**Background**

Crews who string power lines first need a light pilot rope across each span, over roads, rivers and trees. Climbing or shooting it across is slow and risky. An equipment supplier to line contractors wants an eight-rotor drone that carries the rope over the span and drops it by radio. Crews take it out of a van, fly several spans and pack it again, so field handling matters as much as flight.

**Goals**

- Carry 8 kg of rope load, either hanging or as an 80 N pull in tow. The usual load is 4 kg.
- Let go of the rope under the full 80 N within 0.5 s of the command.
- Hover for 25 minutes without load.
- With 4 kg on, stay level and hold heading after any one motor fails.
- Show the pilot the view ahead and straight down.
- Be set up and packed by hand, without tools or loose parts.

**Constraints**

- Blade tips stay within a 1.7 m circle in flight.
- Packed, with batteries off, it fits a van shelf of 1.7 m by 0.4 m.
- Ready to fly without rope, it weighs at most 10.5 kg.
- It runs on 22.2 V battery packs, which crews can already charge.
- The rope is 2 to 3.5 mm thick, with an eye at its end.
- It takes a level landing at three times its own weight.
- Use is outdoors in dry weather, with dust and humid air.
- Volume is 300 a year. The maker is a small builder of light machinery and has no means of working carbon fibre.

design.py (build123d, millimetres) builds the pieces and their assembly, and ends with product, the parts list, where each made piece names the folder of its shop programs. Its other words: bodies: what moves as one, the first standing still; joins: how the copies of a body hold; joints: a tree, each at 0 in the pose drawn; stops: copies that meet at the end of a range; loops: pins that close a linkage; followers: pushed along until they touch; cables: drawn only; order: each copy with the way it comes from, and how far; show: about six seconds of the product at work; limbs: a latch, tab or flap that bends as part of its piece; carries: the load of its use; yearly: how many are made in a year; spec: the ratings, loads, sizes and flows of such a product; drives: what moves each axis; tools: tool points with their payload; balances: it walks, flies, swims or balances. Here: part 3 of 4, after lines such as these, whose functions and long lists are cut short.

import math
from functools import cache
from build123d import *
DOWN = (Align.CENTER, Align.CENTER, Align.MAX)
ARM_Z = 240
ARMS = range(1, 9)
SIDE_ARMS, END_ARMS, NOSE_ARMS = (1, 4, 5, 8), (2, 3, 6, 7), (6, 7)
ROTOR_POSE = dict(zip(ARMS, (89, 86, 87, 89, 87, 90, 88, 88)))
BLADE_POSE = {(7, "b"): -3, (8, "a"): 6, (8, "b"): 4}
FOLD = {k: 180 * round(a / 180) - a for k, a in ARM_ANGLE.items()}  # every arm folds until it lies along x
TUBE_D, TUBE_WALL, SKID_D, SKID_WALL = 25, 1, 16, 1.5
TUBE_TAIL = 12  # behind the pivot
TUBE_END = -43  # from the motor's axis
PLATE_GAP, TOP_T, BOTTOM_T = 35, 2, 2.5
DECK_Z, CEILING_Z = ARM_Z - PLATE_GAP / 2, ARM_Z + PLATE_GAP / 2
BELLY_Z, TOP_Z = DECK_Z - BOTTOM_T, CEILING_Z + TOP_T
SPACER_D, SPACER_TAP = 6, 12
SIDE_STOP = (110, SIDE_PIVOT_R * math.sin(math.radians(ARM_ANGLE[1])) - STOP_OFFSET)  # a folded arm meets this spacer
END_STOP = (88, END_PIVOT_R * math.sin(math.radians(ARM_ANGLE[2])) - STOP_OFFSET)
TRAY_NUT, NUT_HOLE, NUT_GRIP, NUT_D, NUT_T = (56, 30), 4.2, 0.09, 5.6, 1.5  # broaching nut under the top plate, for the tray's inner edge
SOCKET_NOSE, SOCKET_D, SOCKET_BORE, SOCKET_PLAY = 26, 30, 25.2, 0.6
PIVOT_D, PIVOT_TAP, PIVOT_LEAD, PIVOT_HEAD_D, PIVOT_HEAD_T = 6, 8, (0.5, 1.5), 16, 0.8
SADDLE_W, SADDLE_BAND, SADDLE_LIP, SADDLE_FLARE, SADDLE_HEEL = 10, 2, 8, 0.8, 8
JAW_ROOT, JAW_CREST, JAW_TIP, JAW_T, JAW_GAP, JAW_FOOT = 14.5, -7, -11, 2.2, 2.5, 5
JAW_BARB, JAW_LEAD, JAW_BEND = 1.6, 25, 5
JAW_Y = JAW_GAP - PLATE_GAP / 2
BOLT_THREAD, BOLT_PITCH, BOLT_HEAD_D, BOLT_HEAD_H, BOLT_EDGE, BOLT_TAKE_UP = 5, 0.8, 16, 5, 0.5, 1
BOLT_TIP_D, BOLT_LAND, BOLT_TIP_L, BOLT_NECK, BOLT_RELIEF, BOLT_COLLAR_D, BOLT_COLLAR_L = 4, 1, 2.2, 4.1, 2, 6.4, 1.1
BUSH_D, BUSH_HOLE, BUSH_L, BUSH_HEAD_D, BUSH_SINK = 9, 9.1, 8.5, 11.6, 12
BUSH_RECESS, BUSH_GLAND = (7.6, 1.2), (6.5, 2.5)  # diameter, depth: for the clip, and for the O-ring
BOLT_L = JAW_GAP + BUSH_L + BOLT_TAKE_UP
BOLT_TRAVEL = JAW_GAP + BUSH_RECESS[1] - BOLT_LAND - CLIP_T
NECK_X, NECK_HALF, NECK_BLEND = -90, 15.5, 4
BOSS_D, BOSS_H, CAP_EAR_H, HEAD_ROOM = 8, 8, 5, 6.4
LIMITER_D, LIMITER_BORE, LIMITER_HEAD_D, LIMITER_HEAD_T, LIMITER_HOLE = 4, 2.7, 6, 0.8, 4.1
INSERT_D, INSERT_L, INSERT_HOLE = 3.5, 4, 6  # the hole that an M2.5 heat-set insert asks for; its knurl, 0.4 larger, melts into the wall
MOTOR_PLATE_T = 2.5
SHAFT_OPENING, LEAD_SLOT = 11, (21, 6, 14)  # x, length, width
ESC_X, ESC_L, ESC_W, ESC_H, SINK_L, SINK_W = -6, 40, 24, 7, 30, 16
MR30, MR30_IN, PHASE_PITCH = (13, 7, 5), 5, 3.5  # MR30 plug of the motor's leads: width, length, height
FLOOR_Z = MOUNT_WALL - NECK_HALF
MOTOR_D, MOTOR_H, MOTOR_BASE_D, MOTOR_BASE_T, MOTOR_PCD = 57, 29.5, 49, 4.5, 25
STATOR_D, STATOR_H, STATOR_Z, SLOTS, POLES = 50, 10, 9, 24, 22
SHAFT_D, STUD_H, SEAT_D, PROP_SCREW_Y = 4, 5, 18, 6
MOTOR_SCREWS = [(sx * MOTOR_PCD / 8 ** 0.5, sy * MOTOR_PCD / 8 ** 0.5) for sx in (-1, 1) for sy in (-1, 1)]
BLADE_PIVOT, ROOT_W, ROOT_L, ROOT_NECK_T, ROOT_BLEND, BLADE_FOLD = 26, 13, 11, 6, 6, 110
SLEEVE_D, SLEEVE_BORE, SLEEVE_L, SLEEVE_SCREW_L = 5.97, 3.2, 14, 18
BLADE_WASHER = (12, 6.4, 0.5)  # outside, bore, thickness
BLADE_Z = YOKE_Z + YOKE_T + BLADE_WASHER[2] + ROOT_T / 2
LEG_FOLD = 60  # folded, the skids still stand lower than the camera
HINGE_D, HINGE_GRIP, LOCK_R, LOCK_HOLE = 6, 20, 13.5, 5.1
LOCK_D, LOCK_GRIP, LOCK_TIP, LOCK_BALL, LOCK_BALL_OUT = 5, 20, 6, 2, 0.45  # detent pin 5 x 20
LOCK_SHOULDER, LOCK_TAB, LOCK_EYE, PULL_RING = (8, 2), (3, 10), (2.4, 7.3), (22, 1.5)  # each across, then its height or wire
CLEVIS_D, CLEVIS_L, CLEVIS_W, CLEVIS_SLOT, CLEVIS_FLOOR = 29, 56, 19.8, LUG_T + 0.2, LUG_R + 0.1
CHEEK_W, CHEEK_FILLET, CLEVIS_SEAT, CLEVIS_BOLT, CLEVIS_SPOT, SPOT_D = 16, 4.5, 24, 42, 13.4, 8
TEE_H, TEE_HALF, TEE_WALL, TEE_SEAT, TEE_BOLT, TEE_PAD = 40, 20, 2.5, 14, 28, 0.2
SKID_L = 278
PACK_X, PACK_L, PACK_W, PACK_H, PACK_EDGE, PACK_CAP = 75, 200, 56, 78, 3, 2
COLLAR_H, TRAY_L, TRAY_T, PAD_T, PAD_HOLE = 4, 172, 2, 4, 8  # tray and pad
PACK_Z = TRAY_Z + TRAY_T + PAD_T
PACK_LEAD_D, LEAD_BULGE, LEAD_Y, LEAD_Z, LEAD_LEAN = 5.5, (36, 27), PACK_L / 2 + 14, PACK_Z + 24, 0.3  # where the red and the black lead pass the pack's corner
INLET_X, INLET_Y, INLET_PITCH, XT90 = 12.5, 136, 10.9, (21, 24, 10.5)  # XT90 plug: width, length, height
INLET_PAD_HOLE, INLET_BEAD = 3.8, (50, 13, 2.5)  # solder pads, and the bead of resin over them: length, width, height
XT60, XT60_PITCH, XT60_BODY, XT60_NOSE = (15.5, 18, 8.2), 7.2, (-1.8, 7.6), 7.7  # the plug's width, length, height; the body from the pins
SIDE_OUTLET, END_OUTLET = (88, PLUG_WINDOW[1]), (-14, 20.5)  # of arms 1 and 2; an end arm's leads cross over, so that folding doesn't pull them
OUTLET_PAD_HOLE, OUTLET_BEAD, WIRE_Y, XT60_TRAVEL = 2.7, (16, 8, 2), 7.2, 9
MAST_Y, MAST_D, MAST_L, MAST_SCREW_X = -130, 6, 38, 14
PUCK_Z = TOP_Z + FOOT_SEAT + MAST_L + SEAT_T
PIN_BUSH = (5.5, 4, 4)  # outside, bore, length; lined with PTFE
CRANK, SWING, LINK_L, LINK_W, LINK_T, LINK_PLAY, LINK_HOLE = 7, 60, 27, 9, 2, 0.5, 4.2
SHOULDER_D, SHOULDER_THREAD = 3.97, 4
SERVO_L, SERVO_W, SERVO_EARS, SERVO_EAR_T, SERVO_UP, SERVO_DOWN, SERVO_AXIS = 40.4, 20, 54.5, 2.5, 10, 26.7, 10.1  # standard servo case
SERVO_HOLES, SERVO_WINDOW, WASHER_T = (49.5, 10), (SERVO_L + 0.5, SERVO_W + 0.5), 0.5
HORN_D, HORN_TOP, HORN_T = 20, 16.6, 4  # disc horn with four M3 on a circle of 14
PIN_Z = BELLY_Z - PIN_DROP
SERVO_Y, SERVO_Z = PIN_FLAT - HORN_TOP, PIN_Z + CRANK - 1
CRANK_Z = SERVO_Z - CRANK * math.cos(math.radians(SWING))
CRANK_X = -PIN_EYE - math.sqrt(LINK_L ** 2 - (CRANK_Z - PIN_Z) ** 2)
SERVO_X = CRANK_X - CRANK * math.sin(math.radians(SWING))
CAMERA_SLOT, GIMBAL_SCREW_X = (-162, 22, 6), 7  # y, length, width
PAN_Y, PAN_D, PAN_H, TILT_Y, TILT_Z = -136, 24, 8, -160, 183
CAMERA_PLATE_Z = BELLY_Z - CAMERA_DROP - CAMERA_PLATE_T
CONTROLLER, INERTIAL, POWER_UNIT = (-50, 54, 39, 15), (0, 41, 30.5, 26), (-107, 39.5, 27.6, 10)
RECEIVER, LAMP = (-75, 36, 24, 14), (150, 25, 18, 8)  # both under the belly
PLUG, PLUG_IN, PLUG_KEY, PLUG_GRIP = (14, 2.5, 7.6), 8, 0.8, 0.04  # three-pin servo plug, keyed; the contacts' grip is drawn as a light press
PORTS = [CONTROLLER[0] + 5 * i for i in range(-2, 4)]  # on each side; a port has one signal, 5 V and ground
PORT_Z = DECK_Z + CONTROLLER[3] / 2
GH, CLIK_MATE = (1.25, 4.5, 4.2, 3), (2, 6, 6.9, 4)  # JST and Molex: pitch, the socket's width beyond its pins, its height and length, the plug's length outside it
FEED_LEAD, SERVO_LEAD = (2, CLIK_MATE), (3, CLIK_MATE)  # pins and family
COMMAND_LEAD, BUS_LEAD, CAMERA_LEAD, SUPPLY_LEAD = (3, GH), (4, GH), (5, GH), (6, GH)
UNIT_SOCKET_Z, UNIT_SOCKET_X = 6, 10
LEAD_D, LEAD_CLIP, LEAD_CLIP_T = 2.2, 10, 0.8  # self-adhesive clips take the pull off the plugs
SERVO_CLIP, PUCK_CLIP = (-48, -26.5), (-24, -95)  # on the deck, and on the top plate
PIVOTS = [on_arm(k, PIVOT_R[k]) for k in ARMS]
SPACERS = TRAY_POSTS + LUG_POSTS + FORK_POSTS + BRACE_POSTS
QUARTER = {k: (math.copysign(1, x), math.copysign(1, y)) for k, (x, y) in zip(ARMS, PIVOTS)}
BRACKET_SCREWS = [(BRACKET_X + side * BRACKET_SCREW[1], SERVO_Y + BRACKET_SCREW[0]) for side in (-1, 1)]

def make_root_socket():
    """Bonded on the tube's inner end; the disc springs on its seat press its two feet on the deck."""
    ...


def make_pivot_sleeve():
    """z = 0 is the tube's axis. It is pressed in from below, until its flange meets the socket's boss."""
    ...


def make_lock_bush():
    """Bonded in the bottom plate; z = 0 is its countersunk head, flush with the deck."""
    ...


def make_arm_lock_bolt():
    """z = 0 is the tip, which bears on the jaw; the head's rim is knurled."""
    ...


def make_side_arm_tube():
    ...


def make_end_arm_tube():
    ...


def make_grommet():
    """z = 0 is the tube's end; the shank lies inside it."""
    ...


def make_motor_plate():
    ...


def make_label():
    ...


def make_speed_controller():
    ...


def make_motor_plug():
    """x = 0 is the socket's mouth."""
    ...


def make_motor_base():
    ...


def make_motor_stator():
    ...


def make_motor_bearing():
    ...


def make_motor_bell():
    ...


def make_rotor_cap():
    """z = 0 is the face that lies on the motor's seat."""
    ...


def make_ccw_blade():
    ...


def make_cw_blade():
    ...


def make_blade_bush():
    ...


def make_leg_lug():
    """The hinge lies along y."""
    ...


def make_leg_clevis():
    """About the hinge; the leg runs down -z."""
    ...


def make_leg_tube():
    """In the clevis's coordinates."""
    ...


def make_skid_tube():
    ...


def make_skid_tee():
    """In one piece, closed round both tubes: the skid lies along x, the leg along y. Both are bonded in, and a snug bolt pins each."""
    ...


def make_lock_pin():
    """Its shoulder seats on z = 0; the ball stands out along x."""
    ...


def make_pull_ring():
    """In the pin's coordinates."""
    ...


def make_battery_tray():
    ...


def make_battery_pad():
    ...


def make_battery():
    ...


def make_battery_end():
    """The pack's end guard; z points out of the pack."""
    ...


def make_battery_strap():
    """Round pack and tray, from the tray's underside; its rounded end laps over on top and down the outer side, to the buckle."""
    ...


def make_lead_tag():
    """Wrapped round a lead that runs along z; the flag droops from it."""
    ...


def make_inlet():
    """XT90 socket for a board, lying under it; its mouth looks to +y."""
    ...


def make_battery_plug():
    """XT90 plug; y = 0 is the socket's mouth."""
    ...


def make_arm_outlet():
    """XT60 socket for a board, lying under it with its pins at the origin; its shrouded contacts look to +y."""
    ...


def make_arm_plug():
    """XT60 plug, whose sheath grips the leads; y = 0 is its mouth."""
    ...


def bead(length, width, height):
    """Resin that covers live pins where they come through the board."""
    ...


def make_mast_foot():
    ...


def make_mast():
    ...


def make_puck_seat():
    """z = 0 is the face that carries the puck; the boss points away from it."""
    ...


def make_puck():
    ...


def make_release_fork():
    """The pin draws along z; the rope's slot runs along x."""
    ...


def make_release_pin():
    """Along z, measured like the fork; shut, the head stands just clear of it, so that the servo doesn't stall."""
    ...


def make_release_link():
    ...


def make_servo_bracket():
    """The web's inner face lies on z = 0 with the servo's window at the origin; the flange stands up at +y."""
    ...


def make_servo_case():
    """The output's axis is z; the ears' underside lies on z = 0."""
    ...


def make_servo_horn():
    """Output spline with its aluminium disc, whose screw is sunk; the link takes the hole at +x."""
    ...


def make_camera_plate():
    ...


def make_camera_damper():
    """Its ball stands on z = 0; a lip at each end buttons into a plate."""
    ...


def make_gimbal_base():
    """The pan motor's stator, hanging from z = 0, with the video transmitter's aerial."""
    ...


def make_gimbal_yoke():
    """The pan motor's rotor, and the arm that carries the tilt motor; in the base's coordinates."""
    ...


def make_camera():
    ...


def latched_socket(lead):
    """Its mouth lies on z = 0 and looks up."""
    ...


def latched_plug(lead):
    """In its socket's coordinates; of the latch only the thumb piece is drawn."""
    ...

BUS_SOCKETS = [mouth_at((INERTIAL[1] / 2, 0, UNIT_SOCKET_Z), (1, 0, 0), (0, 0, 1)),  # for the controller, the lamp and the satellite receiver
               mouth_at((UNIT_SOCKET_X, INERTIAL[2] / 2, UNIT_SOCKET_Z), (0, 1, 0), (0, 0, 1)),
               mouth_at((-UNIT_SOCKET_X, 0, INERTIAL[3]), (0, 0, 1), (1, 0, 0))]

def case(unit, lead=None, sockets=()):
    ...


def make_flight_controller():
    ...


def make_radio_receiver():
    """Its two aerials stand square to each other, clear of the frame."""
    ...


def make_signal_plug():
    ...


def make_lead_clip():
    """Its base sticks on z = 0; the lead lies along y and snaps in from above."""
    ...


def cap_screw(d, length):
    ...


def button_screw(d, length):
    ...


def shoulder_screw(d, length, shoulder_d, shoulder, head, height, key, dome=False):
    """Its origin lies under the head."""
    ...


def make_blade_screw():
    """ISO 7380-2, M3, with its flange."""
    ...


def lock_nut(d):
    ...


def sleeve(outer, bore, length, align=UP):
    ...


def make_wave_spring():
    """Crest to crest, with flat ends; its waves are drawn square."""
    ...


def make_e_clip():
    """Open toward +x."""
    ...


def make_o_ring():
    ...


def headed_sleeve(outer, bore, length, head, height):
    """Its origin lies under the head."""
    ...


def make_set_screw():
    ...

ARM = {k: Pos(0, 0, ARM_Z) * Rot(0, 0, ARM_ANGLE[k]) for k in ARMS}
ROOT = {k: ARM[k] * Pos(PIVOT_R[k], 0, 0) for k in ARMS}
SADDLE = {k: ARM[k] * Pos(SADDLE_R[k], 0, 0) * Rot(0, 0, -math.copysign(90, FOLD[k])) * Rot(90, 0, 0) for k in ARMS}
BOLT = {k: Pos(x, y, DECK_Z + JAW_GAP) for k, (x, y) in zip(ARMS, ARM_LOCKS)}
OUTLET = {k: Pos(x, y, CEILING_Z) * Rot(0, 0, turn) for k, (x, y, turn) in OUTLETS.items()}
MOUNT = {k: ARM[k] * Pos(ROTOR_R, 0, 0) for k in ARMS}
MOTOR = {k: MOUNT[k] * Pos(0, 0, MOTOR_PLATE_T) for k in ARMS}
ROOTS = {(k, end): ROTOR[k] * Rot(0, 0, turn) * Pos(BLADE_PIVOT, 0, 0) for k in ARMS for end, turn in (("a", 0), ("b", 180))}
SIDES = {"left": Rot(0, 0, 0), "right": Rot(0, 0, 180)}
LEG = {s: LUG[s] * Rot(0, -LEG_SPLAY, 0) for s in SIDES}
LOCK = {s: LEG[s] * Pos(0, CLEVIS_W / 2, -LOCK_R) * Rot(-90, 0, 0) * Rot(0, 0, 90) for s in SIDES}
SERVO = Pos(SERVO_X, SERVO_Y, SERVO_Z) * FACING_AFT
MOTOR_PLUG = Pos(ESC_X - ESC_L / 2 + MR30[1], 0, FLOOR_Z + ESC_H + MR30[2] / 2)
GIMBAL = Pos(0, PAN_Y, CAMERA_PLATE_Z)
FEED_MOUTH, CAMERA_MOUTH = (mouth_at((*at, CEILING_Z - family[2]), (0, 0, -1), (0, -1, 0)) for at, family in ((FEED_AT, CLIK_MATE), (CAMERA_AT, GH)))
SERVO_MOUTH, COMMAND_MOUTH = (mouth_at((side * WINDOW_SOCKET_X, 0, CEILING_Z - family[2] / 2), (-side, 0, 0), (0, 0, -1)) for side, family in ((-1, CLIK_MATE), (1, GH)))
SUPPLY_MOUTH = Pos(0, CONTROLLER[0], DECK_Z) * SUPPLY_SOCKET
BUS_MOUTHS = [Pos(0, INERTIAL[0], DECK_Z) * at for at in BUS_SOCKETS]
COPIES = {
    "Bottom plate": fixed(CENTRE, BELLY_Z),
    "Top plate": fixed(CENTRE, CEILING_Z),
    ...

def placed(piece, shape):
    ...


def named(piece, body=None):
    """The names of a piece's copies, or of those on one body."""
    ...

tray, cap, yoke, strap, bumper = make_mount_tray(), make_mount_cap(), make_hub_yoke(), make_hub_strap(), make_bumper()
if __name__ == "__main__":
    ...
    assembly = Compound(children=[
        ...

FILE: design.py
        *placed("Lock bush", make_lock_bush()),  # Lock bush
        *placed("Arm lock bolt", make_arm_lock_bolt()),  # Arm lock bolt
        *placed("Lock ring", make_o_ring()),  # Lock ring
        *placed("Lock clip", make_e_clip()),  # Lock clip
        *placed("Side arm tube", make_side_arm_tube()),  # Side arm tube
        *placed("End arm tube", make_end_arm_tube()),  # End arm tube
        *placed("Root socket", make_root_socket()),  # Root socket
        *placed("Pivot sleeve", make_pivot_sleeve()),  # Pivot sleeve
        *placed("Cable grommet", make_grommet()),  # Cable grommet
        *placed("Warning label", make_label()),  # Warning label
        *placed("Mount tray", tray),  # Mount tray
        *placed("Red mount tray", tray),  # Red mount tray
        *placed("Mount cap", cap),  # Mount cap
        *placed("Red mount cap", cap),  # Red mount cap
        *placed("Insert", sleeve(INSERT_D, 2.5, INSERT_L, DOWN)),  # Insert
        *placed("Neck sleeve", headed_sleeve(LIMITER_D, LIMITER_BORE, CAP_EAR_H, LIMITER_HEAD_D, LIMITER_HEAD_T)),  # Neck sleeve
        *placed("Neck screw", cap_screw(2.5, 10)),  # Neck screw
        *placed("Speed controller", make_speed_controller()),  # Speed controller
        *placed("Motor plug", make_motor_plug()),  # Motor plug
        *placed("Motor plate", make_motor_plate()),  # Motor plate
        *placed("Plate screw", button_screw(2.5, 6)),  # Plate screw
        *placed("Motor screw", button_screw(3, 6)),  # Motor screw
        *placed("Motor base", make_motor_base()),  # Motor base
        *placed("Motor stator", make_motor_stator()),  # Motor stator
        *placed("Motor bearing", make_motor_bearing()),  # Motor bearing
        *placed("Motor bell", make_motor_bell()),  # Motor bell
        *placed("Rotor cap", make_rotor_cap()),  # Rotor cap
        *placed("Hub yoke", yoke),  # Hub yoke
        *placed("Red hub yoke", yoke),  # Red hub yoke
        *placed("Hub strap", strap),  # Hub strap
        *placed("Red hub strap", strap),  # Red hub strap
        *placed("Hub screw", button_screw(3, 14)),  # Hub screw
        *placed("Blade sleeve", sleeve(SLEEVE_D, SLEEVE_BORE, SLEEVE_L)),  # Blade sleeve
        *placed("Blade washer", sleeve(*BLADE_WASHER)),  # Blade washer
        *placed("Blade spring", make_wave_spring()),  # Blade spring
        *placed("Blade screw", make_blade_screw()),  # Blade screw
        *placed("CCW blade", make_ccw_blade()),  # CCW blade
        *placed("CW blade", make_cw_blade()),  # CW blade
        *placed("Blade bush", make_blade_bush()),  # Blade bush
        *placed("Leg lug", make_leg_lug()),  # Leg lug
        *placed("Leg clevis", make_leg_clevis()),  # Leg clevis
        *placed("Hinge screw", shoulder_screw(5, 9.5, HINGE_D - 0.03, HINGE_GRIP, 10, 4.5, 3)),  # Hinge screw
        *placed("Hinge nut", lock_nut(5)),  # Hinge nut
        *placed("Lock pin", make_lock_pin()),  # Lock pin
        *placed("Pull ring", make_pull_ring()),  # Pull ring
        *placed("Leg tube", make_leg_tube()),  # Leg tube
        *placed("Clevis bolt", cap_screw(2.5, 30)),  # Clevis bolt
        *placed("Clevis nut", lock_nut(2.5)),  # Clevis nut
        *placed("Skid tee", make_skid_tee()),  # Skid tee
        *placed("Skid tube", make_skid_tube()),  # Skid tube
        *placed("Skid bolt", cap_screw(2.5, 25)),  # Skid bolt
        *placed("Tee bolt", cap_screw(2.5, 35)),  # Tee bolt
        *placed("Tee nut", lock_nut(2.5)),  # Tee nut
        *placed("Front bumper", bumper),  # Front bumper
        *placed("Rear bumper", bumper),  # Rear bumper
        *placed("Tray collar", sleeve(SPACER_D, 3.2, COLLAR_H)),  # Tray collar
        *placed("Tray screw", button_screw(3, 16)),  # Tray screw
        *placed("Tray nut", headed_sleeve(NUT_HOLE + NUT_GRIP, 3, NUT_T, NUT_D, NUT_T)),  # Tray nut
        *placed("Inner tray screw", button_screw(3, 10)),  # Inner tray screw
        *placed("Battery tray", make_battery_tray()),  # Battery tray
        *placed("Battery pad", make_battery_pad()),  # Battery pad
        *placed("Battery", make_battery()),  # Battery
        *placed("Battery end", make_battery_end()),  # Battery end
        *placed("Battery strap", make_battery_strap()),  # Battery strap
        *placed("Lead tag", make_lead_tag()),  # Lead tag
        *placed("Battery inlet", make_inlet()),  # Battery inlet
        *placed("Battery plug", make_battery_plug()),  # Battery plug
        *placed("Inlet bead", bead(*INLET_BEAD)),  # Inlet bead
        *placed("Arm outlet", make_arm_outlet()),  # Arm outlet
        *placed("Arm plug", make_arm_plug()),  # Arm plug
        *placed("Outlet bead", bead(*OUTLET_BEAD)),  # Outlet bead
        *placed("Mast foot", make_mast_foot()),  # Mast foot
        *placed("Mast screw", button_screw(3, 10)),  # Mast screw
        *placed("Mast nut", lock_nut(3)),  # Mast nut
        *placed("Set screw", make_set_screw()),  # Set screw
        *placed("Mast", make_mast()),  # Mast
        *placed("Puck seat", make_puck_seat()),  # Puck seat
        *placed("Satellite receiver", make_puck()),  # Satellite receiver
        *placed("Release fork", make_release_fork()),  # Release fork
        *placed("Pin bush", sleeve(*PIN_BUSH)),  # Pin bush
        *placed("Release pin", make_release_pin()),  # Release pin
        *placed("Release link", make_release_link()),  # Release link
        *placed("Link screw", shoulder_screw(3, SHOULDER_THREAD, SHOULDER_D, LINK_T + LINK_PLAY, 7, 2, 2, dome=True)),  # Link screw
        *placed("Servo bracket", make_servo_bracket()),  # Servo bracket
        *placed("Bracket screw", button_screw(3, 6)),  # Bracket screw
        *placed("Servo case", make_servo_case()),  # Servo case
        *placed("Servo horn", make_servo_horn()),  # Servo horn
        *placed("Servo washer", sleeve(7, 3.2, WASHER_T)),  # Servo washer
        *placed("Servo screw", button_screw(3, 10)),  # Servo screw
        *placed("Servo nut", lock_nut(3)),  # Servo nut
        *placed("Camera plate", make_camera_plate()),  # Camera plate
        *placed("Camera damper", make_camera_damper()),  # Camera damper
        *placed("Gimbal screw", button_screw(2.5, 6)),  # Gimbal screw
        *placed("Gimbal base", make_gimbal_base()),  # Gimbal base
        *placed("Gimbal yoke", make_gimbal_yoke()),  # Gimbal yoke
        *placed("Camera", make_camera()),  # Camera
        *placed("Flight controller", make_flight_controller()),  # Flight controller
        *placed("Signal plug", make_signal_plug()),  # Signal plug
        *placed("Inertial unit", case(INERTIAL, BUS_LEAD, BUS_SOCKETS)),  # Inertial unit
        *placed("Power unit", case(POWER_UNIT)),  # Power unit
        *placed("Radio receiver", make_radio_receiver()),  # Radio receiver
        *placed("Status lamp", case(LAMP)),  # Status lamp
        *placed("Feed socket", latched_socket(FEED_LEAD)),  # Feed socket
        *placed("Feed plug", latched_plug(FEED_LEAD)),  # Feed plug
        *placed("Camera socket", latched_socket(CAMERA_LEAD)),  # Camera socket
        *placed("Camera plug", latched_plug(CAMERA_LEAD)),  # Camera plug
        *placed("Servo socket", latched_socket(SERVO_LEAD)),  # Servo socket
        *placed("Servo plug", latched_plug(SERVO_LEAD)),  # Servo plug
        *placed("Command socket", latched_socket(COMMAND_LEAD)),  # Command socket
        *placed("Command plug", latched_plug(COMMAND_LEAD)),  # Command plug
        *placed("Supply plug", latched_plug(SUPPLY_LEAD)),  # Supply plug
        *placed("Bus plug", latched_plug(BUS_LEAD)),  # Bus plug
        *placed("Lead clip", make_lead_clip()),  # Lead clip
    ])


# ---- The product ----

def made(folder, material, finish, **more):
    return {"folder": folder, "material": material, "finish": finish, **more}


def unit(name, material, finish, grams, *threads, **more):
    return {"bought": name, "material": material, "finish": finish, "grams": grams, **({"threads": list(threads)} if threads else {}), **more}


def standard(name, finish="blackened steel"):
    return {"bought": name, "finish": finish}


def thread(male, d, x, y, start, end):
    return {"male": male, "d": d, "pitch": {2.5: 0.45, 3: 0.5, 5: 0.8}[d], "from": [x, y, start], "to": [x, y, end]}


ALU, HARD_ALU, NYLON, ACETAL, LAMINATE = "aluminium 6061-T6", "aluminium 7075-T6", "PA6-GF30", "acetal (POM)", "phenolic laminate"
BLACK, RED, CARBON = "#232426 plastic", "#e2361f plastic", "#1c1d1f plastic"
BLACK_ANODISED, RED_ANODISED = "black anodised", "red anodised"
MOTOR_NAME = "brushless outrunner motor 5010, 400 KV, 25.2 V 30 A, 22 poles, shaft 4"
PACK_NAME = "lithium polymer battery pack 6S 22.2 V 16 Ah 15C, with balance plug, protection and thermistor"
SERVO_NAME = "hobby servo standard 60 g, digital, 180 deg, 2 N m, 5 V, with aluminium disc horn"
GIMBAL_NAME = "pan and tilt brushless motor gimbal with camera, video transmitter and aerial, 12 V 4 W"
LOCK_NAME = "detent pin 5 x 20 with ring, stainless, 12 kN double shear"

PIECES = {
    "Bottom plate": made("bottom_plate", HARD_ALU, BLACK_ANODISED, threads=[thread(False, 3, x, y, 0, BOTTOM_T) for x, y in BRACKET_SCREWS]),
    "Top plate": made("top_plate", "FR4", CARBON),
    "Rim saddle": made("rim_saddle", NYLON, BLACK),
    "Lock bush": made("lock_bush", "stainless steel 303", "blackened steel", threads=[thread(False, BOLT_THREAD, 0, 0, BUSH_GLAND[1] - BUSH_L, -BUSH_RECESS[1])]),

    "Arm lock bolt": made("arm_lock_bolt", HARD_ALU, BLACK_ANODISED, threads=[thread(True, BOLT_THREAD, 0, 0, BOLT_COLLAR_L + BOLT_RELIEF - BOLT_L, -BOLT_TIP_L)]),
    "Root socket": made("root_socket", NYLON, BLACK),
    "Pivot post": made("pivot_post", HARD_ALU, BLACK_ANODISED, threads=[thread(False, 3, 0, 0, 0, PIVOT_TAP), thread(False, 3, 0, 0, PLATE_GAP, PLATE_GAP - PIVOT_TAP)]),
    "Pivot sleeve": made("pivot_sleeve", ACETAL, BLACK),
    "Side arm tube": made("side_arm_tube", ALU, BLACK_ANODISED),
    "End arm tube": made("end_arm_tube", ALU, BLACK_ANODISED),
    "Mount tray": made("mount_tray", NYLON, BLACK),
    "Red mount tray": made("mount_tray", NYLON, RED),
    "Mount cap": made("mount_cap", NYLON, BLACK),
    "Red mount cap": made("mount_cap", NYLON, RED),
    "Motor plate": made("motor_plate", LAMINATE, CARBON),
    "Rotor cap": made("rotor_cap", ALU, BLACK_ANODISED),
    "Hub yoke": made("hub_yoke", ALU, BLACK_ANODISED),
    "Red hub yoke": made("hub_yoke", ALU, RED_ANODISED),
    "Hub strap": made("hub_strap", ALU, BLACK_ANODISED),
    "Red hub strap": made("hub_strap", ALU, RED_ANODISED),
    "CCW blade": made("ccw_blade", NYLON, BLACK),
    "CW blade": made("cw_blade", NYLON, BLACK),
    "Blade bush": made("blade_bush", "brass C360", "brass"),
    "Leg lug": made("leg_lug", ALU, BLACK_ANODISED),
    "Leg clevis": made("leg_clevis", ALU, BLACK_ANODISED),
    "Leg tube": made("leg_tube", ALU, BLACK_ANODISED),
    "Skid tube": made("skid_tube", HARD_ALU, BLACK_ANODISED),
    "Skid tee": made("skid_tee", NYLON, BLACK),
    "Front bumper": made("bumper", "rubber EPDM", "#cf2a1c rubber"),
    "Rear bumper": made("bumper", "rubber EPDM", "black rubber"),
    "Battery tray": made("battery_tray", LAMINATE, CARBON),
    "Battery pad": made("battery_pad", "foam", "black rubber"),
    "Mast foot": made("mast_foot", ALU, BLACK_ANODISED),
    "Mast": made("mast", ALU, BLACK_ANODISED),
    "Puck seat": made("puck_seat", ALU, BLACK_ANODISED),
    "Release fork": made("release_fork", ALU, BLACK_ANODISED),
    "Release pin": made("release_pin", "stainless steel 303", "stainless steel"),
    "Release link": made("release_link", "phosphor bronze", "bronze"),
    "Servo bracket": made("servo_bracket", "aluminium 5052-H32", BLACK_ANODISED),
    "Camera plate": made("camera_plate", LAMINATE, CARBON),
    "Motor base": unit(MOTOR_NAME, "aluminium 7075", BLACK_ANODISED, 20, *[thread(False, 3, x, y, 0, MOTOR_BASE_T) for x, y in MOTOR_SCREWS]),
    "Motor stator": unit(MOTOR_NAME, "copper on silicon steel", "copper", 74),
    "Motor bearing": unit(MOTOR_NAME, "bearing steel", "steel", 3),
    "Motor bell": unit(MOTOR_NAME, "aluminium and steel", BLACK_ANODISED, 62, *[thread(False, 3, 0, side * PROP_SCREW_Y, MOTOR_H, MOTOR_H - 6.4) for side in (-1, 1)]),
    "Speed controller": unit("brushless speed controller 40 A, 6S 25.2 V, with heat sink and MR30 socket", "circuit board and aluminium", BLACK, 26),
    "Battery": unit(PACK_NAME, "lithium polymer cells", "white plastic", 1880),
    "Battery end": unit(PACK_NAME, "ABS", "#3c3f44 plastic", 10),
    "Battery strap": unit("hook-and-loop battery strap 20 x 380", "fabric", "black fabric", 8),
    "Battery inlet": unit("XT90PW-M board socket, 2 poles, 90 A", "nylon and brass", "yellow plastic", 8),
    "Battery plug": unit("XT90-S anti-spark plug, 2 poles, 90 A", "nylon and brass", "yellow plastic", 9),
    "Arm outlet": unit("XT60PW-F board socket, 2 poles, 60 A", "nylon and brass", BLACK, 3.3),
    "Arm plug": unit("XT60H-M plug with sheath, 2 poles, 60 A", "nylon and brass", BLACK, 3.8),
    "Motor plug": unit("MR30 plug, 3 poles, 30 A", "nylon and brass", "yellow plastic", 1),
    "Inlet bead": unit("black potting resin, 1.3 ml", "epoxy resin", BLACK, 1.6),
    "Outlet bead": unit("black potting resin, 0.2 ml", "epoxy resin", BLACK, 0.25),
    "Flight controller": unit("multirotor flight controller 5 V 3 W, 12 ports", "circuit board in aluminium", "grey anodised", 45),
    "Inertial unit": unit("inertial sensor unit with barometer, 5 V", "circuit board in aluminium", "grey anodised", 48),
    "Power unit": unit("controller power module 22.2 V to 5 V 3 A, fused, with voltage sensor", "circuit board in aluminium", "grey anodised", 28),
    "Radio receiver": unit("radio receiver 2.4 GHz, 10 channels, 5 V, with two aerials", "ABS", BLACK, 17),
    "Satellite receiver": unit("GPS and compass module 62 x 14, 5 V", "ASA", "white plastic", 35),
    "Status lamp": unit("status LED module 5 V 1 W", "PC", "white plastic", 8),
    "Signal plug": unit("servo plug, 3 pins, 2.54 pitch", "PBT", BLACK, 0.4),
    "Feed socket": unit("CLIK-Mate 2.0 board socket, 2 pins, upright, 3 A", "nylon and brass", "white plastic", 0.4),
    "Feed plug": unit("CLIK-Mate 2.0 latched plug, 2 pins, 3 A", "PBT", "white plastic", 0.3),
    "Servo socket": unit("CLIK-Mate 2.0 board socket, 3 pins, right-angled, 3 A", "nylon and brass", "white plastic", 0.5),
    "Servo plug": unit("CLIK-Mate 2.0 latched plug, 3 pins, 3 A", "PBT", "white plastic", 0.4),
    "Command socket": unit("JST GH board socket, 3 pins, right-angled, 1 A", "nylon and brass", "white plastic", 0.13),
    "Camera socket": unit("JST GH board socket, 5 pins, upright, 1 A", "nylon and brass", "white plastic", 0.17),
    **{f"{circuit} plug": unit(f"JST GH latched plug, {pins} pins, 1 A", "PBT", "white plastic", 0.15)
       for circuit, (pins, _) in (("Command", COMMAND_LEAD), ("Bus", BUS_LEAD), ("Camera", CAMERA_LEAD), ("Supply", SUPPLY_LEAD))},
    "Lead clip": unit("self-adhesive cable clip 10 x 10", "PA6", BLACK, 0.12),
    "Lead tag": unit("self-adhesive flag label 44 x 12", "PVC", "white plastic", 0.25),
    "Servo case": unit(SERVO_NAME, "pa6, glass-filled", BLACK, 58),
    "Servo horn": unit(SERVO_NAME, "aluminium", RED_ANODISED, 4, thread(False, 3, CRANK, 0, HORN_TOP, HORN_TOP - HORN_T)),
    "Gimbal base": unit(GIMBAL_NAME, "aluminium", BLACK_ANODISED, 16, *[thread(False, 2.5, side * GIMBAL_SCREW_X, 0, 0, -5) for side in (-1, 1)]),
    "Gimbal yoke": unit(GIMBAL_NAME, "aluminium", BLACK_ANODISED, 34),
    "Camera": unit(GIMBAL_NAME, "aluminium", "#34373b paint", 32),
    "Lock pin": unit(LOCK_NAME, "stainless steel 304", "stainless steel", 5.5),
    "Pull ring": unit(LOCK_NAME, "stainless steel 304", "stainless steel", 0.89),
    "Pivot spring": unit("disc spring DIN 2093 C, 25 x 12.2 x 0.7, 600 N", "spring steel 51CrV4", "blackened steel", 2.05, flexible=True),  # greased
    "Pivot shim": unit("shim ring 12 x 18 x 0.5, steel, DIN 988", "hardened spring steel", "steel", 0.555),
    "Neck sleeve": unit("headed compression limiter M2.5, 4 x 5, head 6, aluminium", "aluminium", BLACK_ANODISED, 0.15),
    "Tray nut": unit("broaching nut M3 for circuit boards, hole 4.2, stainless", "stainless steel 303", "stainless steel", 0.3, thread(False, 3, 0, 0, NUT_T, -NUT_T)),
    "Pin bush": unit("wrapped composite bush 4 x 5.5 x 4", "mild steel strip with sintered bronze and PTFE lining", "tin-plated steel", 0.34),
    "Cable grommet": unit("rubber cable grommet sleeve for a hole of 23, bore 19", "rubber EPDM", "black rubber", 1.3),
    "Warning label": unit("self-adhesive vinyl warning label 38 x 16", "PVC", "#f6c915 plastic", 0.1),
    "Spacer": unit("aluminium round spacer M3 x 35, threaded, outside 6", "aluminium", BLACK_ANODISED, 2.1,
                   thread(False, 3, 0, 0, 0, SPACER_TAP), thread(False, 3, 0, 0, PLATE_GAP, PLATE_GAP - SPACER_TAP)),
    "Tray collar": unit("aluminium round spacer M3 x 4, plain, outside 6", "aluminium", BLACK_ANODISED, 0.22),
    "Camera damper": unit("silicone gimbal damper ball 11 x 8, for holes of 6", "silicone", "black rubber", 0.7),
    "Pivot washer": unit("anodised aluminium washer M3, 3.2 x 9 x 1.5", "aluminium", RED_ANODISED, 0.2),
    "Blade sleeve": unit("ground spacer sleeve 6 x 3.2 x 14, stainless", "stainless steel 303", "stainless steel", 2.2),
    "Blade spring": unit("crest-to-crest wave spring with shim ends, 10 x 6.4, free length 2.8, 30 N/mm", "stainless spring steel 17-7 PH", "stainless steel", 0.25, flexible=True),
    "Blade washer": unit("ptfe washer M6, 6.4 x 12 x 0.5", "ptfe", "white plastic", 0.09),
    "Blade screw": unit("flanged button head screw M3 x 18, stainless, with locking patch", "stainless steel 304", "stainless steel", 1.3,
                        thread(True, 3, 0, 0, 0, -SLEEVE_SCREW_L)),
    "Link screw": unit("button head shoulder screw 4 x 2.5, M3 x 4, stainless, with locking patch", "stainless steel 304", "stainless steel", 0.9,
                       thread(True, 3, 0, 0, -LINK_T - LINK_PLAY, -LINK_T - LINK_PLAY - SHOULDER_THREAD)),
    "Hinge screw": unit("socket shoulder bolt 6 x 20 with M5 end, steel 12.9", "alloy steel 12.9", "blackened steel", 8, thread(True, 5, 0, 0, -20, -29.5)),
    "Hinge nut": standard("ISO7040 M5", "zinc steel"),
    "Insert": standard("INSERT M2.5x4", "brass"),
    "Set screw": standard("ISO4026 M3x4"),
    "Lock ring": standard("ORING 4x1.5", "black rubber"),
    "Lock clip": standard("DIN6799 3.2"),
    "Saddle screw": standard("ISO4762 M3x45"),
    "Neck screw": standard("ISO4762 M2.5x10"),
    "Skid bolt": standard("ISO4762 M2.5x25"),
    "Belly screw": standard("ISO7380 M3x8"),
    "Servo washer": standard("ISO7089 M3", "zinc steel"),
    "Lug screw": standard("ISO7380 M3x12"),
    "Hub screw": standard("ISO7380 M3x14"),
    "Tray screw": standard("ISO7380 M3x16"),
    "Tee bolt": standard("ISO4762 M2.5x35"),
    "Clevis bolt": standard("ISO4762 M2.5x30"),
    "Mast screw": standard("ISO7380 M3x10", "stainless steel"),
    **{name: standard("ISO7380 M2.5x6") for name in ("Plate screw", "Gimbal screw")},
    **{name: standard("ISO7380 M3x10") for name in ("Top screw", "Servo screw", "Inner tray screw")},
    **{name: standard("ISO7380 M3x6") for name in ("Motor screw", "Bracket screw")},
    **{name: standard("ISO10511 M3", "zinc steel") for name in ("Saddle nut", "Mast nut", "Servo nut")},
    **{name: standard("ISO10511 M2.5") for name in ("Tee nut", "Clevis nut")},
}


def on(body, *pieces):
    return [name for piece in pieces for name in named(piece, body)]


def every(*pieces):
    return on(None, *pieces)


def point(frame, x=0, y=0, z=0):
    return [round(v, 3) for v in (frame * Pos(x, y, z)).position]


def way(frame, x, y, z):
    return [round(v, 5) for v in ((frame * Pos(x, y, z)).position - frame.position).normalized()]


WORLD, ABOVE, BELOW = Location(), [0, 0, 1], [0, 0, -1]
RIGHT, LEFT, FORE, AFT = [1, 0, 0], [-1, 0, 0], [0, -1, 0], [0, 1, 0]
TUBE = {k: on(f"arm {k}", "Side arm tube", "End arm tube")[0] for k in ARMS}
TRAY = {k: on(f"arm {k}", "Mount tray", "Red mount tray")[0] for k in ARMS}
CAP = {k: on(f"arm {k}", "Mount cap", "Red mount cap")[0] for k in ARMS}
YOKE = {k: on(f"rotor {k}", "Hub yoke", "Red hub yoke")[0] for k in ARMS}
BLADES = {(k, end): on(f"blade {k}{end}", "CCW blade", "CW blade")[0] for k, end in ROOTS}
UNITS = every("Flight controller", "Inertial unit", "Power unit")
BOARD_CIRCUITS = ("Feed", "Camera", "Servo", "Command")
NEIGHBOUR = {2: 1, 3: 4, 6: 5, 7: 8}  # the side arm that folds before each end arm

BODIES = {"frame": []}
for piece, copies in COPIES.items():
    for name, (body, _) in zip(named(piece), copies):
        BODIES.setdefault(body, []).append(name)

# Screws that have no lock nut and aren't turned by hand go in with thread locker, which is listed as no join
JOINS = [
    *[[f"Root socket-{k}", TUBE[k], "glue"] for k in ARMS],
    *[[f"{piece}-{k}", TUBE[k], "press"] for k in ARMS for piece in ("Pivot sleeve", "Cable grommet")],
    *[[half[k], TUBE[k], "glue"] for k in ARMS for half in (TRAY, CAP)],
    *[[bush, blade, "overmould"] for bush, blade in zip(every("Blade bush"), BLADES.values())],
    *[[f"Warning label-{k}", TUBE[k], "glue"] for k in ARMS],
    *[[f"Lock bush-{k}", "Bottom plate-1", "glue"] for k in ARMS],
    *[[f"Lock ring-{k}", f"Arm lock bolt-{k}", "press"] for k in ARMS],
    *[[insert, TRAY[k], "press"] for k in ARMS for insert in on(f"arm {k}", "Insert")],  # knurled, and melted in with a hot tip
    *[[f"Speed controller-{k}", TRAY[k], "glue"] for k in ARMS],  # foam tape, which peels off
    *[[f"Leg tube-{i}", f"Leg clevis-{i}", "glue"] for i in (1, 2)],
    *[[f"{tube} tube-{i}", f"Skid tee-{i}", "glue"] for i in (1, 2) for tube in ("Leg", "Skid")],
    *[[f"{end} bumper-{i}", f"Skid tube-{i}", "press"] for i in (1, 2) for end in ("Front", "Rear")],
    *[[f"Battery pad-{i}", f"Battery tray-{i}", "glue"] for i in (1, 2)],
    *[[f"Battery strap-{i}", f"{piece}-{i}", "tie"] for i in (1, 2) for piece in ("Battery", "Battery tray")],  # closes by hook and loop
    *[[f"Battery end-{i}", f"Battery-{(i + 1) // 2}", "glue"] for i in (1, 2, 3, 4)],
    *[[f"Battery inlet-{i}", "Top plate-1", "solder"] for i in (1, 2)],
    *[[f"Battery plug-{i}", f"Battery inlet-{i}", "press"] for i in (1, 2)],  # held by its sprung contacts
    *[[f"Arm outlet-{k}", "Top plate-1", "solder"] for k in ARMS],
    *[[f"Arm plug-{k}", f"Arm outlet-{k}", "press"] for k in ARMS],  # held by their sprung contacts
    *[[f"Motor plug-{k}", f"Speed controller-{k}", "press"] for k in ARMS],  # held by their sprung contacts
    *[[plug, "Flight controller-1", "press"] for plug in every("Signal plug")],  # held by their sprung contacts
    *[[f"{circuit} socket-1", "Top plate-1", "solder"] for circuit in BOARD_CIRCUITS],
    *[[f"{circuit} plug-1", f"{circuit} socket-1", "press"] for circuit in BOARD_CIRCUITS],  # held by contacts and latch
    *[[plug, "Inertial unit-1", "press"] for plug in every("Bus plug")], ["Supply plug-1", "Flight controller-1", "press"],  # likewise
    *[[nut, "Top plate-1", "press"] for nut in every("Tray nut")],  # its knurl, 4.7 across, cuts into the hole, and the tray's screw draws its head onto the board
    ["Lead clip-1", "Bottom plate-1", "glue"], ["Lead clip-2", "Top plate-1", "glue"],
    *[[resin, "Top plate-1", "glue"] for resin in every("Inlet bead", "Outlet bead")],
    *[[bush, "Release fork-1", "press"] for bush in every("Pin bush")],
    *[[damper, plate, "snap"] for damper in every("Camera damper") for plate in ("Bottom plate-1", "Camera plate-1")],
    *[[name, "Bottom plate-1", "glue"] for name in (*UNITS, "Radio receiver-1", "Status lamp-1")],  # foam tape, which peels off
    ["Satellite receiver-1", "Puck seat-1", "glue"],  # foam tape
    ["Puck seat-1", "Mast-1", "glue"],
]


def hinge(name, parent, body, at, axis, **more):
    return {"name": name, "type": "hinge", "on": parent, "moves": body, "at": at, "axis": axis, **more}


def before_folding(k):
    """The blades are turned to lie along the arms, the lock bolt is backed off, and a side arm folds before its end arm."""
    first = {f"rotor {j}": -ROTOR_POSE[j] for j in ARMS} | {f"blade {j}{end}": -pose for (j, end), pose in BLADE_POSE.items()}
    first[f"arm lock {k}"] = BOLT_OUT
    return first | ({f"arm lock {NEIGHBOUR[k]}": BOLT_OUT, f"fold {NEIGHBOUR[k]}": FOLD[NEIGHBOUR[k]]} if k in NEIGHBOUR else {})


def stop_spacer(k):
    x, y = PIVOTS[k - 1]
    stop = SIDE_STOP if k in SIDE_ARMS else END_STOP
    return f"Spacer-{SPACERS.index((math.copysign(stop[0], x), math.copysign(stop[1], y))) + 1}"


BLADE_RANGE = {root: [side * BLADE_FOLD - BLADE_POSE.get(root, 0) for side in (-1, 1)] for root in ROOTS}
BOLT_OUT = 360 * BOLT_TRAVEL / BOLT_PITCH  # under three turns, until its clip lands in the bush
LOCK_OUT = LOCK_GRIP + LOCK_BALL + 0.5  # clear of the lug, still in the outer cheek; it goes back in with the leg folded
PIN_TRAVEL = 2 * CRANK * math.sin(math.radians(SWING))
JOINTS = [
    *[hinge(f"fold {k}", "frame", f"arm {k}", point(ROOT[k]), ABOVE, range=sorted([0, FOLD[k]]), after=before_folding(k), holds_by=[f"Pivot shim-{k}", f"Root socket-{k}"]) for k in ARMS],
    *[{"name": f"arm lock {k}", "type": "screw", "on": "frame", "moves": f"arm lock {k}", "at": point(BOLT[k]), "axis": BELOW,
       "pitch": BOLT_PITCH, "range": [0, BOLT_OUT]} for k in ARMS],
    *[hinge(f"rotor {k}", f"arm {k}", f"rotor {k}", point(MOTOR[k]), ABOVE) for k in ARMS],
    *[hinge(f"blade {k}{end}", f"rotor {k}", f"blade {k}{end}", point(frame, z=BLADE_Z), ABOVE, range=BLADE_RANGE[k, end],
            holds_by=[f"Blade spring-{i + 1}", BLADES[k, end]]) for i, ((k, end), frame) in enumerate(ROOTS.items())],
    *[hinge(f"leg {s}", "frame", f"leg {s}", point(LEG[s]), way(LEG[s], 0, -1, 0), range=[0, LEG_FOLD], lifted=True,
            after={f"lock {s}": LOCK_OUT}, holds_by=[f"Lock pin-{i}", f"Leg lug-{i}"]) for i, s in enumerate(SIDES, 1)],
    *[{"name": f"lock {s}", "type": "slide", "on": f"leg {s}", "moves": f"lock {s}", "at": point(LOCK[s]), "axis": way(LOCK[s], 0, 0, 1),
       "range": [0, LOCK_OUT], "comes_out": True} for s in SIDES],
    hinge("release", "frame", "horn", point(SERVO), AFT, range=[0, 2 * SWING]),
    hinge("link", "horn", "link", [CRANK_X, 0, CRANK_Z], AFT),
    {"name": "pin", "type": "slide", "on": "frame", "moves": "pin", "at": [0, 0, PIN_Z], "axis": LEFT, "range": [0, PIN_TRAVEL]},
    hinge("camera pan", "frame", "gimbal", point(GIMBAL), ABOVE, range=[-60, 60]),
    hinge("camera tilt", "gimbal", "camera", [0, TILT_Y, TILT_Z], [1, 0, 0], range=[-20, 90]),
]
JAW_BOX = [[JAW_TIP - 1, JAW_Y - 1, -SADDLE_W], [JAW_ROOT - 1, JAW_BARB - TUBE_D / 2 + 0.5, SADDLE_W]]
LIMBS = [{"name": f"jaw {k}", "of": f"Rim saddle-{k}", "box": JAW_BOX, "at": point(SADDLE[k], JAW_ROOT, JAW_Y + JAW_T / 2), "axis": way(SADDLE[k], 0, 0, 1),
          "range": [0, JAW_BEND], "after": {f"arm lock {k}": BOLT_OUT}} for k in ARMS]
STOPS = [
    *[{"joint": f"arm lock {k}", "at": BOLT_OUT, "between": [f"Lock clip-{k}", f"Lock bush-{k}"]} for k in ARMS],
    *[{"joint": f"fold {k}", "at": 0, "between": [TUBE[k], f"Rim saddle-{k}"]} for k in ARMS],
    *[{"joint": f"fold {k}", "at": FOLD[k], "between": [TUBE[k], stop_spacer(k)]} for k in ARMS],
    *[{"joint": f"blade {k}{end}", "at": at, "between": [BLADES[k, end], YOKE[k]]} for k, end in ROOTS for at in BLADE_RANGE[k, end]],
    *[{"joint": f"leg {s}", "at": at, "between": [f"Leg clevis-{i}", f"Leg lug-{i}"]} for i, s in enumerate(SIDES, 1) for at in (0, LEG_FOLD)],
]
DRIVES = [
    *[{"joint": f"rotor {k}", "by": [f"Motor stator-{k}", f"Motor bell-{k}"], "rated": 0.5, "peak": 0.6, "speed": 6 * 7750} for k in ARMS],
    {"joint": "release", "by": ["Servo case-1", "Servo horn-1"], "rated": 0.6, "peak": 1.6, "speed": 300},
    {"joint": "camera pan", "by": ["Gimbal base-1", "Gimbal yoke-1"], "rated": 0.02, "peak": 0.04, "speed": 90},
    {"joint": "camera tilt", "by": ["Gimbal yoke-1", "Camera-1"], "rated": 0.02, "peak": 0.04, "speed": 90},
]


def cable(d, colour, *through):
    return {"d": d, "finish": f"{colour} rubber", "through": [list(spot) for spot in through]}


def via(at, heading, body="frame", frame=WORLD):
    return body, point(frame, *at), way(frame, *heading)


def slack(k, y):
    """A lead lies in waves inside the tube, so that the speed controller can be lifted out of its tray."""
    return [via((2 * SOCKET_NOSE + 10 + 40 * i, y, 7 * (-1) ** i), RIGHT, f"arm {k}", ROOT[k]) for i in range(7)]


def from_outlet(k, side):
    """From an arm's plug to its tube, in a free loop that takes up the fold; side is the lead's side in the tube."""
    sx, sy = QUARTER[k]
    left, reach, z = side * sx * sy, XT60_BODY[1] + XT60[1], CEILING_Z - XT60[2] / 2  # as on arms 1 and 2
    if k in SIDE_ARMS:
        x, y = SIDE_OUTLET[0] - reach, SIDE_OUTLET[1] - left * XT60_PITCH / 2
        turns = [((x, y, z), LEFT), ((30 + 3 * left, 44, ARM_Z + 4), (0, -1, -0.2)), ((47, 22 + 7 * left, ARM_Z + 1), (1, 0, -0.05))]
    else:
        x, y = END_OUTLET[0] - left * XT60_PITCH / 2, END_OUTLET[1] + reach
        turns = [((x, y, z), AFT), ((4 - left, 66 + 3 * left, ARM_Z + 4.5 - 4 * sx), (1, 0.3, -0.1))]
    return [via((sx * x, sy * y, z), (sx * dx, sy * dy, dz)) for (x, y, z), (dx, dy, dz) in turns]


def arm_cables(k):
    """The power pair from its plug, which passes the pivot inside the tube, and the three phases, which lie along the speed controller."""
    arm, esc_back, esc_z, plug = f"arm {k}", ESC_X - ESC_L / 2, FLOOR_Z + 4, MOTOR_PLUG.position
    pair = [cable(3.4, colour, *from_outlet(k, side), via((-TUBE_TAIL, side * WIRE_Y, 0), RIGHT, arm, ROOT[k]),
                  via((SOCKET_NOSE, side * WIRE_Y, 0), RIGHT, arm, ROOT[k]), *slack(k, side * 3.5), via((NECK_X, side * 4.5, -4), RIGHT, arm, MOUNT[k]),
                  via((TUBE_END, side * 4, -7.5), (1, 0, -0.1), arm, MOUNT[k]), via((esc_back, side * 4, esc_z), RIGHT, arm, MOUNT[k]))
            for colour, side in (("red", -1), ("black", 1))]
    phases = [cable(2.2, "black", via((plug.X + MR30[1], y, plug.Z), RIGHT, arm, MOUNT[k]), via((LEAD_SLOT[0] - 7, y, plug.Z), RIGHT, arm, MOUNT[k]),
                    via((LEAD_SLOT[0], y, plug.Z + 7), ABOVE, arm, MOUNT[k]), via((LEAD_SLOT[0], y, MOTOR_PLATE_T + STATOR_Z - 3), ABOVE, arm, MOUNT[k]))
              for y in (-PHASE_PITCH, 0, PHASE_PITCH)]
    return pair + phases


def from_port(side, port, *turns):
    """From a plug of the flight controller, low between the plates; turns are x, y and heading on the +x side."""
    start = (CONTROLLER[1] / 2 - PLUG_IN + PLUG[0], PORTS[port], 1, 0)
    return [via((side * x, y, PORT_Z), (side * dx, dy, 0)) for x, y, dx, dy in (start, *turns)]


def signal_cable(k, port, *turns):
    arm, y = f"arm {k}", math.copysign(6, FOLD[k])
    return cable(1.8, "orange", *from_port(math.copysign(1, PIVOTS[k - 1][0]), port, *turns), via((-TUBE_TAIL, y, -6), RIGHT, arm, ROOT[k]), via((3, y, -6), RIGHT, arm, ROOT[k]),
                 via((SOCKET_NOSE, 0, -6), RIGHT, arm, ROOT[k]), *slack(k, 0), via((NECK_X, 0, -8.5), RIGHT, arm, MOUNT[k]),
                 via((ESC_X - ESC_L / 2, 0, FLOOR_Z + 4), RIGHT, arm, MOUNT[k]))


def pack_cables(side):
    """Each lead arches over the pack's rear end, runs over the plate and turns about to its plug."""
    plug_y, plug_z, x, top, low = INLET_Y + XT90[1] + 16, CEILING_Z - XT90[2] / 2, side * PACK_X, PACK_Z + PACK_H, TOP_Z + 8
    turn_x, leads = side * INLET_X + INLET_PITCH / 2 + 17, []
    for colour, out, bulge, pole, r in (("red", 4, LEAD_BULGE[0], -1, 24), ("black", -3, LEAD_BULGE[1], 1, 17)):
        across = [via((-4, 149 - r, low), RIGHT)] if side < 0 else []
        leads.append(cable(PACK_LEAD_D, colour, via((x + out, PACK_L / 2 - 9, top), ABOVE), via((x + out - 16, PACK_L / 2 + 21, top - 6), BELOW),
                           via((x + bulge, LEAD_Y, LEAD_Z), (0, LEAD_LEAN, -1)), *across, via((turn_x + r, plug_y - 8, low), AFT),
                           via((turn_x, plug_y + r, plug_z + 6 - 4 * side), (-1, 0, -0.2)), via((side * INLET_X + pole * INLET_PITCH / 2, plug_y, plug_z), FORE)))
    return leads


def lanyard(s):
    """A cord from the clevis bolt's head to the pull ring keeps the lock pin with its leg."""
    ring_y = CLEVIS_W / 2 + LOCK_EYE[1] + PULL_RING[0] / 2
    return cable(1, "black", via((0, CLEVIS_SPOT + 2.5, -CLEVIS_BOLT), AFT, f"leg {s}", LEG[s]), via((0, ring_y, -CLEVIS_L), AFT, f"leg {s}", LEG[s]),
                 via((0, ring_y, -LOCK_R - PULL_RING[0] / 2), (0, -0.5, 1), f"lock {s}", LEG[s]))


def from_plug(mouth, lead, x=0):
    """Where a lead leaves its latched plug."""
    return via((x, 0, lead[1][3]), ABOVE, frame=mouth)


def wires(lead, *colours):
    """A loose wire for each pin: its colour, and its place across the plug."""
    pins, (pitch, *_) = lead
    return [(colour, (i - (pins - 1) / 2) * pitch) for i, colour in enumerate(colours)]


def into_plug(mouth, lead, x=0):
    return via((x, 0, lead[1][3]), BELOW, frame=mouth)


def through_clip(at, z, heading):
    return [via((at[0], at[1] + end * heading[1] * LEAD_CLIP / 2, z + LEAD_CLIP_T + LEAD_D / 2), heading) for end in (-1, 1)]


UNIT_Z = DECK_Z + UNIT_SOCKET_Z
SIGNAL_WAYS = [((7, 6), [(39, -66, 0, -1)]), ((8, 5), [(48, -41, 0, 1), (49, -28, 0.2, 1), (57, -19.5, 1, 0.2)]),
               ((1, 4), [(45, -38, 0, 1), (45, -2, 0, 1), (53, 14, 0.8, 0.7)]), ((2, 3), [(42, -36, 0, 1), (38, 10, -0.1, 1), (35, 58, 0.05, 1)])]
COMMAND_WAYS = [(4, (39, -33), 0, GH[0]), (5, (40, -28), 3.5, -GH[0])]  # release and gimbal: port, turn, lift, place across the plug

# Supply rails
#   22.2 V: two packs in parallel, 10 AWG leads and XT90 plugs J1, J2 to the top plate's planes, which bear 130 A steadily; 48 A in hover,
#   85 A with 4 kg, 123 A with the rated 8 kg, 200 A for seconds. Pulling both plugs cuts every drive.
#     Eight 40 A speed controllers: a 14 AWG pair each from XT60 sockets J7 to J14, 25 A at peak; three phase leads with an MR30 plug to the motor (sensorless, no brake); a signal lead from the flight controller.
#     Power unit: fused 2 A, its two-core lead on J3 (CLIK-Mate, 2 pins).
#   5 V 3 A from the power unit: its lead to the flight controller (GH, 6 pins); from there the radio receiver on a port, and the bus (GH, 4 pins) to the inertial unit, which passes it on to status lamp and satellite receiver.
#   5 V 3 A from converter U1, fused: release servo, 2 A at stall, on J4 (CLIK-Mate, 3 pins).
#   12 V 1 A from converter U2, fused: camera gimbal with its two motors and encoders on J6 (GH, 5 pins).
#   The commands of servo and gimbal come from a port of the flight controller each, by a forked lead of signal and ground whose 5 V cavities are empty,
#   to J5 (GH, 3 pins: gimbal, ground, release), and the board leads them to J4 and J6.
CABLES = [
    *pack_cables(1), *pack_cables(-1),
    *[lead for k in ARMS for lead in arm_cables(k)],
    *[signal_cable(k, port, *turns) for port, (arms, turns) in enumerate(SIGNAL_WAYS) for k in arms],
    cable(1.8, "orange", *from_port(-1, 4), via((-43, -48, DECK_Z + 2), (0, -1, -0.5)), via((-38, -65, BELLY_Z - 4), (0.7, -0.7, -0.3)),
          via((-RECEIVER[1] / 2, RECEIVER[0], BELLY_Z - RECEIVER[3] / 2), RIGHT)),
    *[cable(1.8, "orange", *from_port(1, port), via((*turn, PORT_Z + lift), AFT), via((31, -12, PORT_Z + 5 + lift), (-0.4, 1, 0.5)),
            via((29, x - 2, ARM_Z + 6), (0.1, 0.3, 1)), into_plug(COMMAND_MOUTH, COMMAND_LEAD, x)) for port, turn, lift, x in COMMAND_WAYS],
    cable(LEAD_D, "orange", from_plug(SERVO_MOUTH, SERVO_LEAD), via((-28, -2, ARM_Z), (0, -0.2, -1)), via((-39, -11, DECK_Z + 3), (-1, -0.6, -0.2)),
          *through_clip(SERVO_CLIP, DECK_Z, FORE), via((-50, -48, BELLY_Z - 2), (-0.2, -0.8, -1)), via((-68, -57, SERVO_Z + 2), LEFT),
          via((-77, -48, SERVO_Z), AFT), via((SERVO_X - SERVO_AXIS, SERVO_Y - SERVO_DOWN + 4, SERVO_Z), RIGHT)),
    *[cable(1.5, colour, from_plug(FEED_MOUTH, FEED_LEAD, x), via((x - UNIT_SOCKET_X, -134, UNIT_Z), AFT),
            via((x - UNIT_SOCKET_X, POWER_UNIT[0] - POWER_UNIT[2] / 2, UNIT_Z), AFT)) for colour, x in wires(FEED_LEAD, "black", "red")],
    *[cable(0.9, colour, from_plug(CAMERA_MOUTH, CAMERA_LEAD, x), via((x, PAN_Y, BELLY_Z), BELOW), via((x, PAN_Y, CAMERA_PLATE_Z), BELOW))
      for colour, x in wires(CAMERA_LEAD, "red", "red", "orange", "black", "black")],
    cable(LEAD_D, "black", via((-UNIT_SOCKET_X, POWER_UNIT[0] + POWER_UNIT[2] / 2, UNIT_Z), AFT), via((0, -83, UNIT_Z), (1, 0.3, 0)), into_plug(SUPPLY_MOUTH, SUPPLY_LEAD)),
    cable(LEAD_D, "black", via((2 * UNIT_SOCKET_X, CONTROLLER[0] + CONTROLLER[2] / 2, UNIT_Z), AFT), via((33, -9, UNIT_Z), AFT), into_plug(BUS_MOUTHS[0], BUS_LEAD)),
    cable(LEAD_D, "black", from_plug(BUS_MOUTHS[1], BUS_LEAD), via((0, 120, UNIT_Z + 2), AFT),
          via((0, 130, BELLY_Z + 2), BELOW), via((0, LAMP[0] - LAMP[2] / 2, BELLY_Z - 5), AFT)),
    cable(LEAD_D, "black", via((-20, MAST_Y + 8, PUCK_Z), BELOW), via((-22, MAST_Y + 12, TOP_Z + 18), BELOW), *through_clip(PUCK_CLIP, TOP_Z, AFT),
          via((PUCK_CLIP[0], -40, TOP_Z + 2), AFT), via((-15, -11, TOP_Z + 5), (0.45, 1, 0)), into_plug(BUS_MOUTHS[2], BUS_LEAD)),
    *[lanyard(s) for s in SIDES],
]


def put(names, source=ABOVE, travel=50, **more):
    return {"put": [names] if isinstance(names, str) else names, "from": source, "travel": travel, **more}


def lock_steps(k):
    return [{"group": f"arm lock {k}", "steps": [{"put": [f"Arm lock bolt-{k}"]}, put(f"Lock ring-{k}", travel=15)]}, put(f"@arm lock {k}", BELOW, 15)]


def arm_steps(k):
    """An arm is built on the bench. Its leads are drawn through the tube after the pivot's sleeve is in, and hang out of the tail with their plugs."""
    arm, inward = f"arm {k}", way(ARM[k], -1, 0, 0)
    motor = on(arm, "Motor base", "Motor stator", "Motor bearing") + [f"Motor bell-{k}"]
    return [{"group": arm, "steps": [
        {"put": [TRAY[k]]}, put(on(arm, "Insert"), travel=8), put(f"Speed controller-{k}", travel=20),
        {"group": f"tube {k}", "steps": [{"put": [TUBE[k]]}, put(f"Warning label-{k}", travel=10), put(f"Rim saddle-{k}", inward, 85),
                                         put(f"Root socket-{k}", inward, 45), put(f"Pivot sleeve-{k}", BELOW, 32), put(f"Cable grommet-{k}", inward, 10)]},
        put(f"@tube {k}", travel=20), put(CAP[k], travel=20), put(on(arm, "Neck sleeve"), travel=16), put(on(arm, "Neck screw"), travel=22),
        put(f"Motor plug-{k}", way(ARM[k], 1, 0, 0), 6),
        {"group": f"motor {k}", "steps": [{"put": [f"Motor plate-{k}"]}, put(motor, travel=10), put(on(arm, "Motor screw"), BELOW, 10)]},
        put(f"@motor {k}", travel=20), put(on(arm, "Plate screw"), travel=36)]}, put("@" + arm)]


def pivot_steps(k):
    """One shim goes in the socket's nest; the other and the two discs stick with grease on the post's spigot. The post goes down through the sleeve."""
    second = k + len(ARMS)
    return [put(f"Pivot shim-{k}", travel=10),
            {"group": f"pivot {k}", "steps": [{"put": [f"Pivot post-{k}"]}, *[put(name, BELOW, 40) for name in (f"Pivot shim-{second}", f"Pivot spring-{second}", f"Pivot spring-{k}")]]},
            put(f"@pivot {k}", travel=40)]


def blade_steps(i, blade):
    """The bush is laid in the mould, and comes with the blade."""
    return [{"group": f"moulding {i}", "steps": [{"put": [f"Blade bush-{i}"]}, put(blade, travel=10)]}, put(f"@moulding {i}", travel=14)]


def leg_steps(i, s):
    leg, out, back = f"leg {s}", way(LEG[s], 1, 0, 0), way(LEG[s], -1, 0, 0)
    along, against, down = way(LEG[s], 0, 1, 0), way(LEG[s], 0, -1, 0), way(LEG[s], 0, 0, -1)
    return [{"group": leg, "steps": [
        {"put": [f"Leg clevis-{i}"]}, put(f"Leg tube-{i}", down, 40), put(f"Clevis bolt-{i}", along, 40), put(f"Clevis nut-{i}", against, 10),
        put(f"Skid tee-{i}", down, 30), put(f"Skid tube-{i}", along, SKID_L / 2 + TEE_H), put(on(leg, "Skid bolt", "Tee bolt"), out, 40),
        put(on(leg, "Tee nut"), back, 10), put(f"Front bumper-{i}", [0, -1, 0], 35), put(f"Rear bumper-{i}", [0, 1, 0], 35)]},
        put("@" + leg, down, 40), put(f"Hinge screw-{i}", along, 35), put(f"Hinge nut-{i}", against, 12)]


ORDER = [
    {"put": ["Bottom plate-1"]},
    put(every("Lock bush"), travel=12), put(every("Spacer"), travel=10), put(every("Belly screw")[len(ARMS):], BELOW, 12),
    {"group": "servo", "steps": [{"put": ["Servo bracket-1"]}, put(every("Servo case", "Servo horn"), AFT, 35), put(every("Servo washer"), AFT, 10),
                                 put(every("Servo screw"), AFT, 14), put(every("Servo nut"), FORE, 10)]},
    put("@servo", BELOW, 10), put(every("Bracket screw"), BELOW, 7),
    {"group": "fork", "steps": [{"put": ["Release fork-1"]}, put("Pin bush-1", RIGHT, 8), put("Pin bush-2", LEFT, 16), put("Pin bush-3", LEFT, 8),
                                put("Release pin-1", LEFT, 28)]},
    put("@fork", BELOW, 36), put(every("Leg lug"), BELOW, 10), put(every("Lug screw"), BELOW, 16), put("Release link-1", AFT, 10), put(every("Link screw"), AFT, 10),
    *[step for i, s in enumerate(SIDES, 1) for step in leg_steps(i, s)],
    *[step for k in ARMS for step in lock_steps(k)], put(every("Lock clip"), LEFT, 8),
    *[put(on(f"lock {s}", "Lock pin", "Pull ring"), way(LOCK[s], 0, 0, 1), 30) for s in SIDES],
    put(UNITS), put(every("Radio receiver", "Status lamp"), BELOW, 10), put("Lead clip-1", travel=10),
    put("Supply plug-1", FORE, 5), put("Bus plug-1", RIGHT, 5), put("Bus plug-2", AFT, 5),
    *[step for k in ARMS for step in arm_steps(k)],
    *[step for k in ARMS for step in pivot_steps(k)], put(every("Belly screw")[:len(ARMS)], BELOW, 12),
    put(every("Signal plug")[:len(PORTS)], RIGHT, 10), put(every("Signal plug")[len(PORTS):], LEFT, 10),
    {"group": "top", "steps": [{"put": ["Top plate-1"]}, put(every("Tray nut"), BELOW, 5),
                               put(every("Battery inlet", "Arm outlet", *[f"{circuit} socket" for circuit in BOARD_CIRCUITS]), BELOW, 10),
                               put(every("Inlet bead", "Outlet bead"), travel=5), put("Mast foot-1", travel=10), put(every("Mast screw"), travel=14),
                               put(every("Mast nut"), BELOW, 8), put("Lead clip-2", travel=10)]},
    # As the top plate is lowered, each arm's plug is led up through the window in front of its socket
    put("@top"), put(every("Pivot washer", "Tray collar"), travel=10), put(every("Top screw"), travel=14), put(every("Saddle screw")), put(every("Saddle nut"), BELOW, 8),
    *[{"put": [f"Arm plug-{k}"], "path": [[XT60_TRAVEL * v for v in way(OUTLET[k], 0, 1, 0)], [0, 0, 12]]} for k in ARMS],
    put("Servo plug-1", RIGHT, 8), put("Command plug-1", LEFT, 5), put("Feed plug-1", BELOW, 8),

    {"group": "gimbal", "steps": [{"put": ["Camera plate-1"]}, put(every("Gimbal base", "Gimbal yoke", "Camera"), BELOW, 20), put(every("Gimbal screw"), travel=10),
                                  put(every("Camera damper"), travel=8)]},
    put("@gimbal", BELOW, 12), put("Camera plug-1", BELOW, 5),
    put(every("Rotor cap"), travel=10), put(list(YOKE.values()), travel=10), put(every("Hub screw"), travel=16),
    put(every("Blade sleeve"), travel=10), put(every("Blade washer"), travel=10), *[step for i, blade in enumerate(BLADES.values(), 1) for step in blade_steps(i, blade)],
    put(every("Blade spring"), travel=10), put(every("Hub strap", "Red hub strap"), travel=10), put(every("Blade screw"), travel=20),
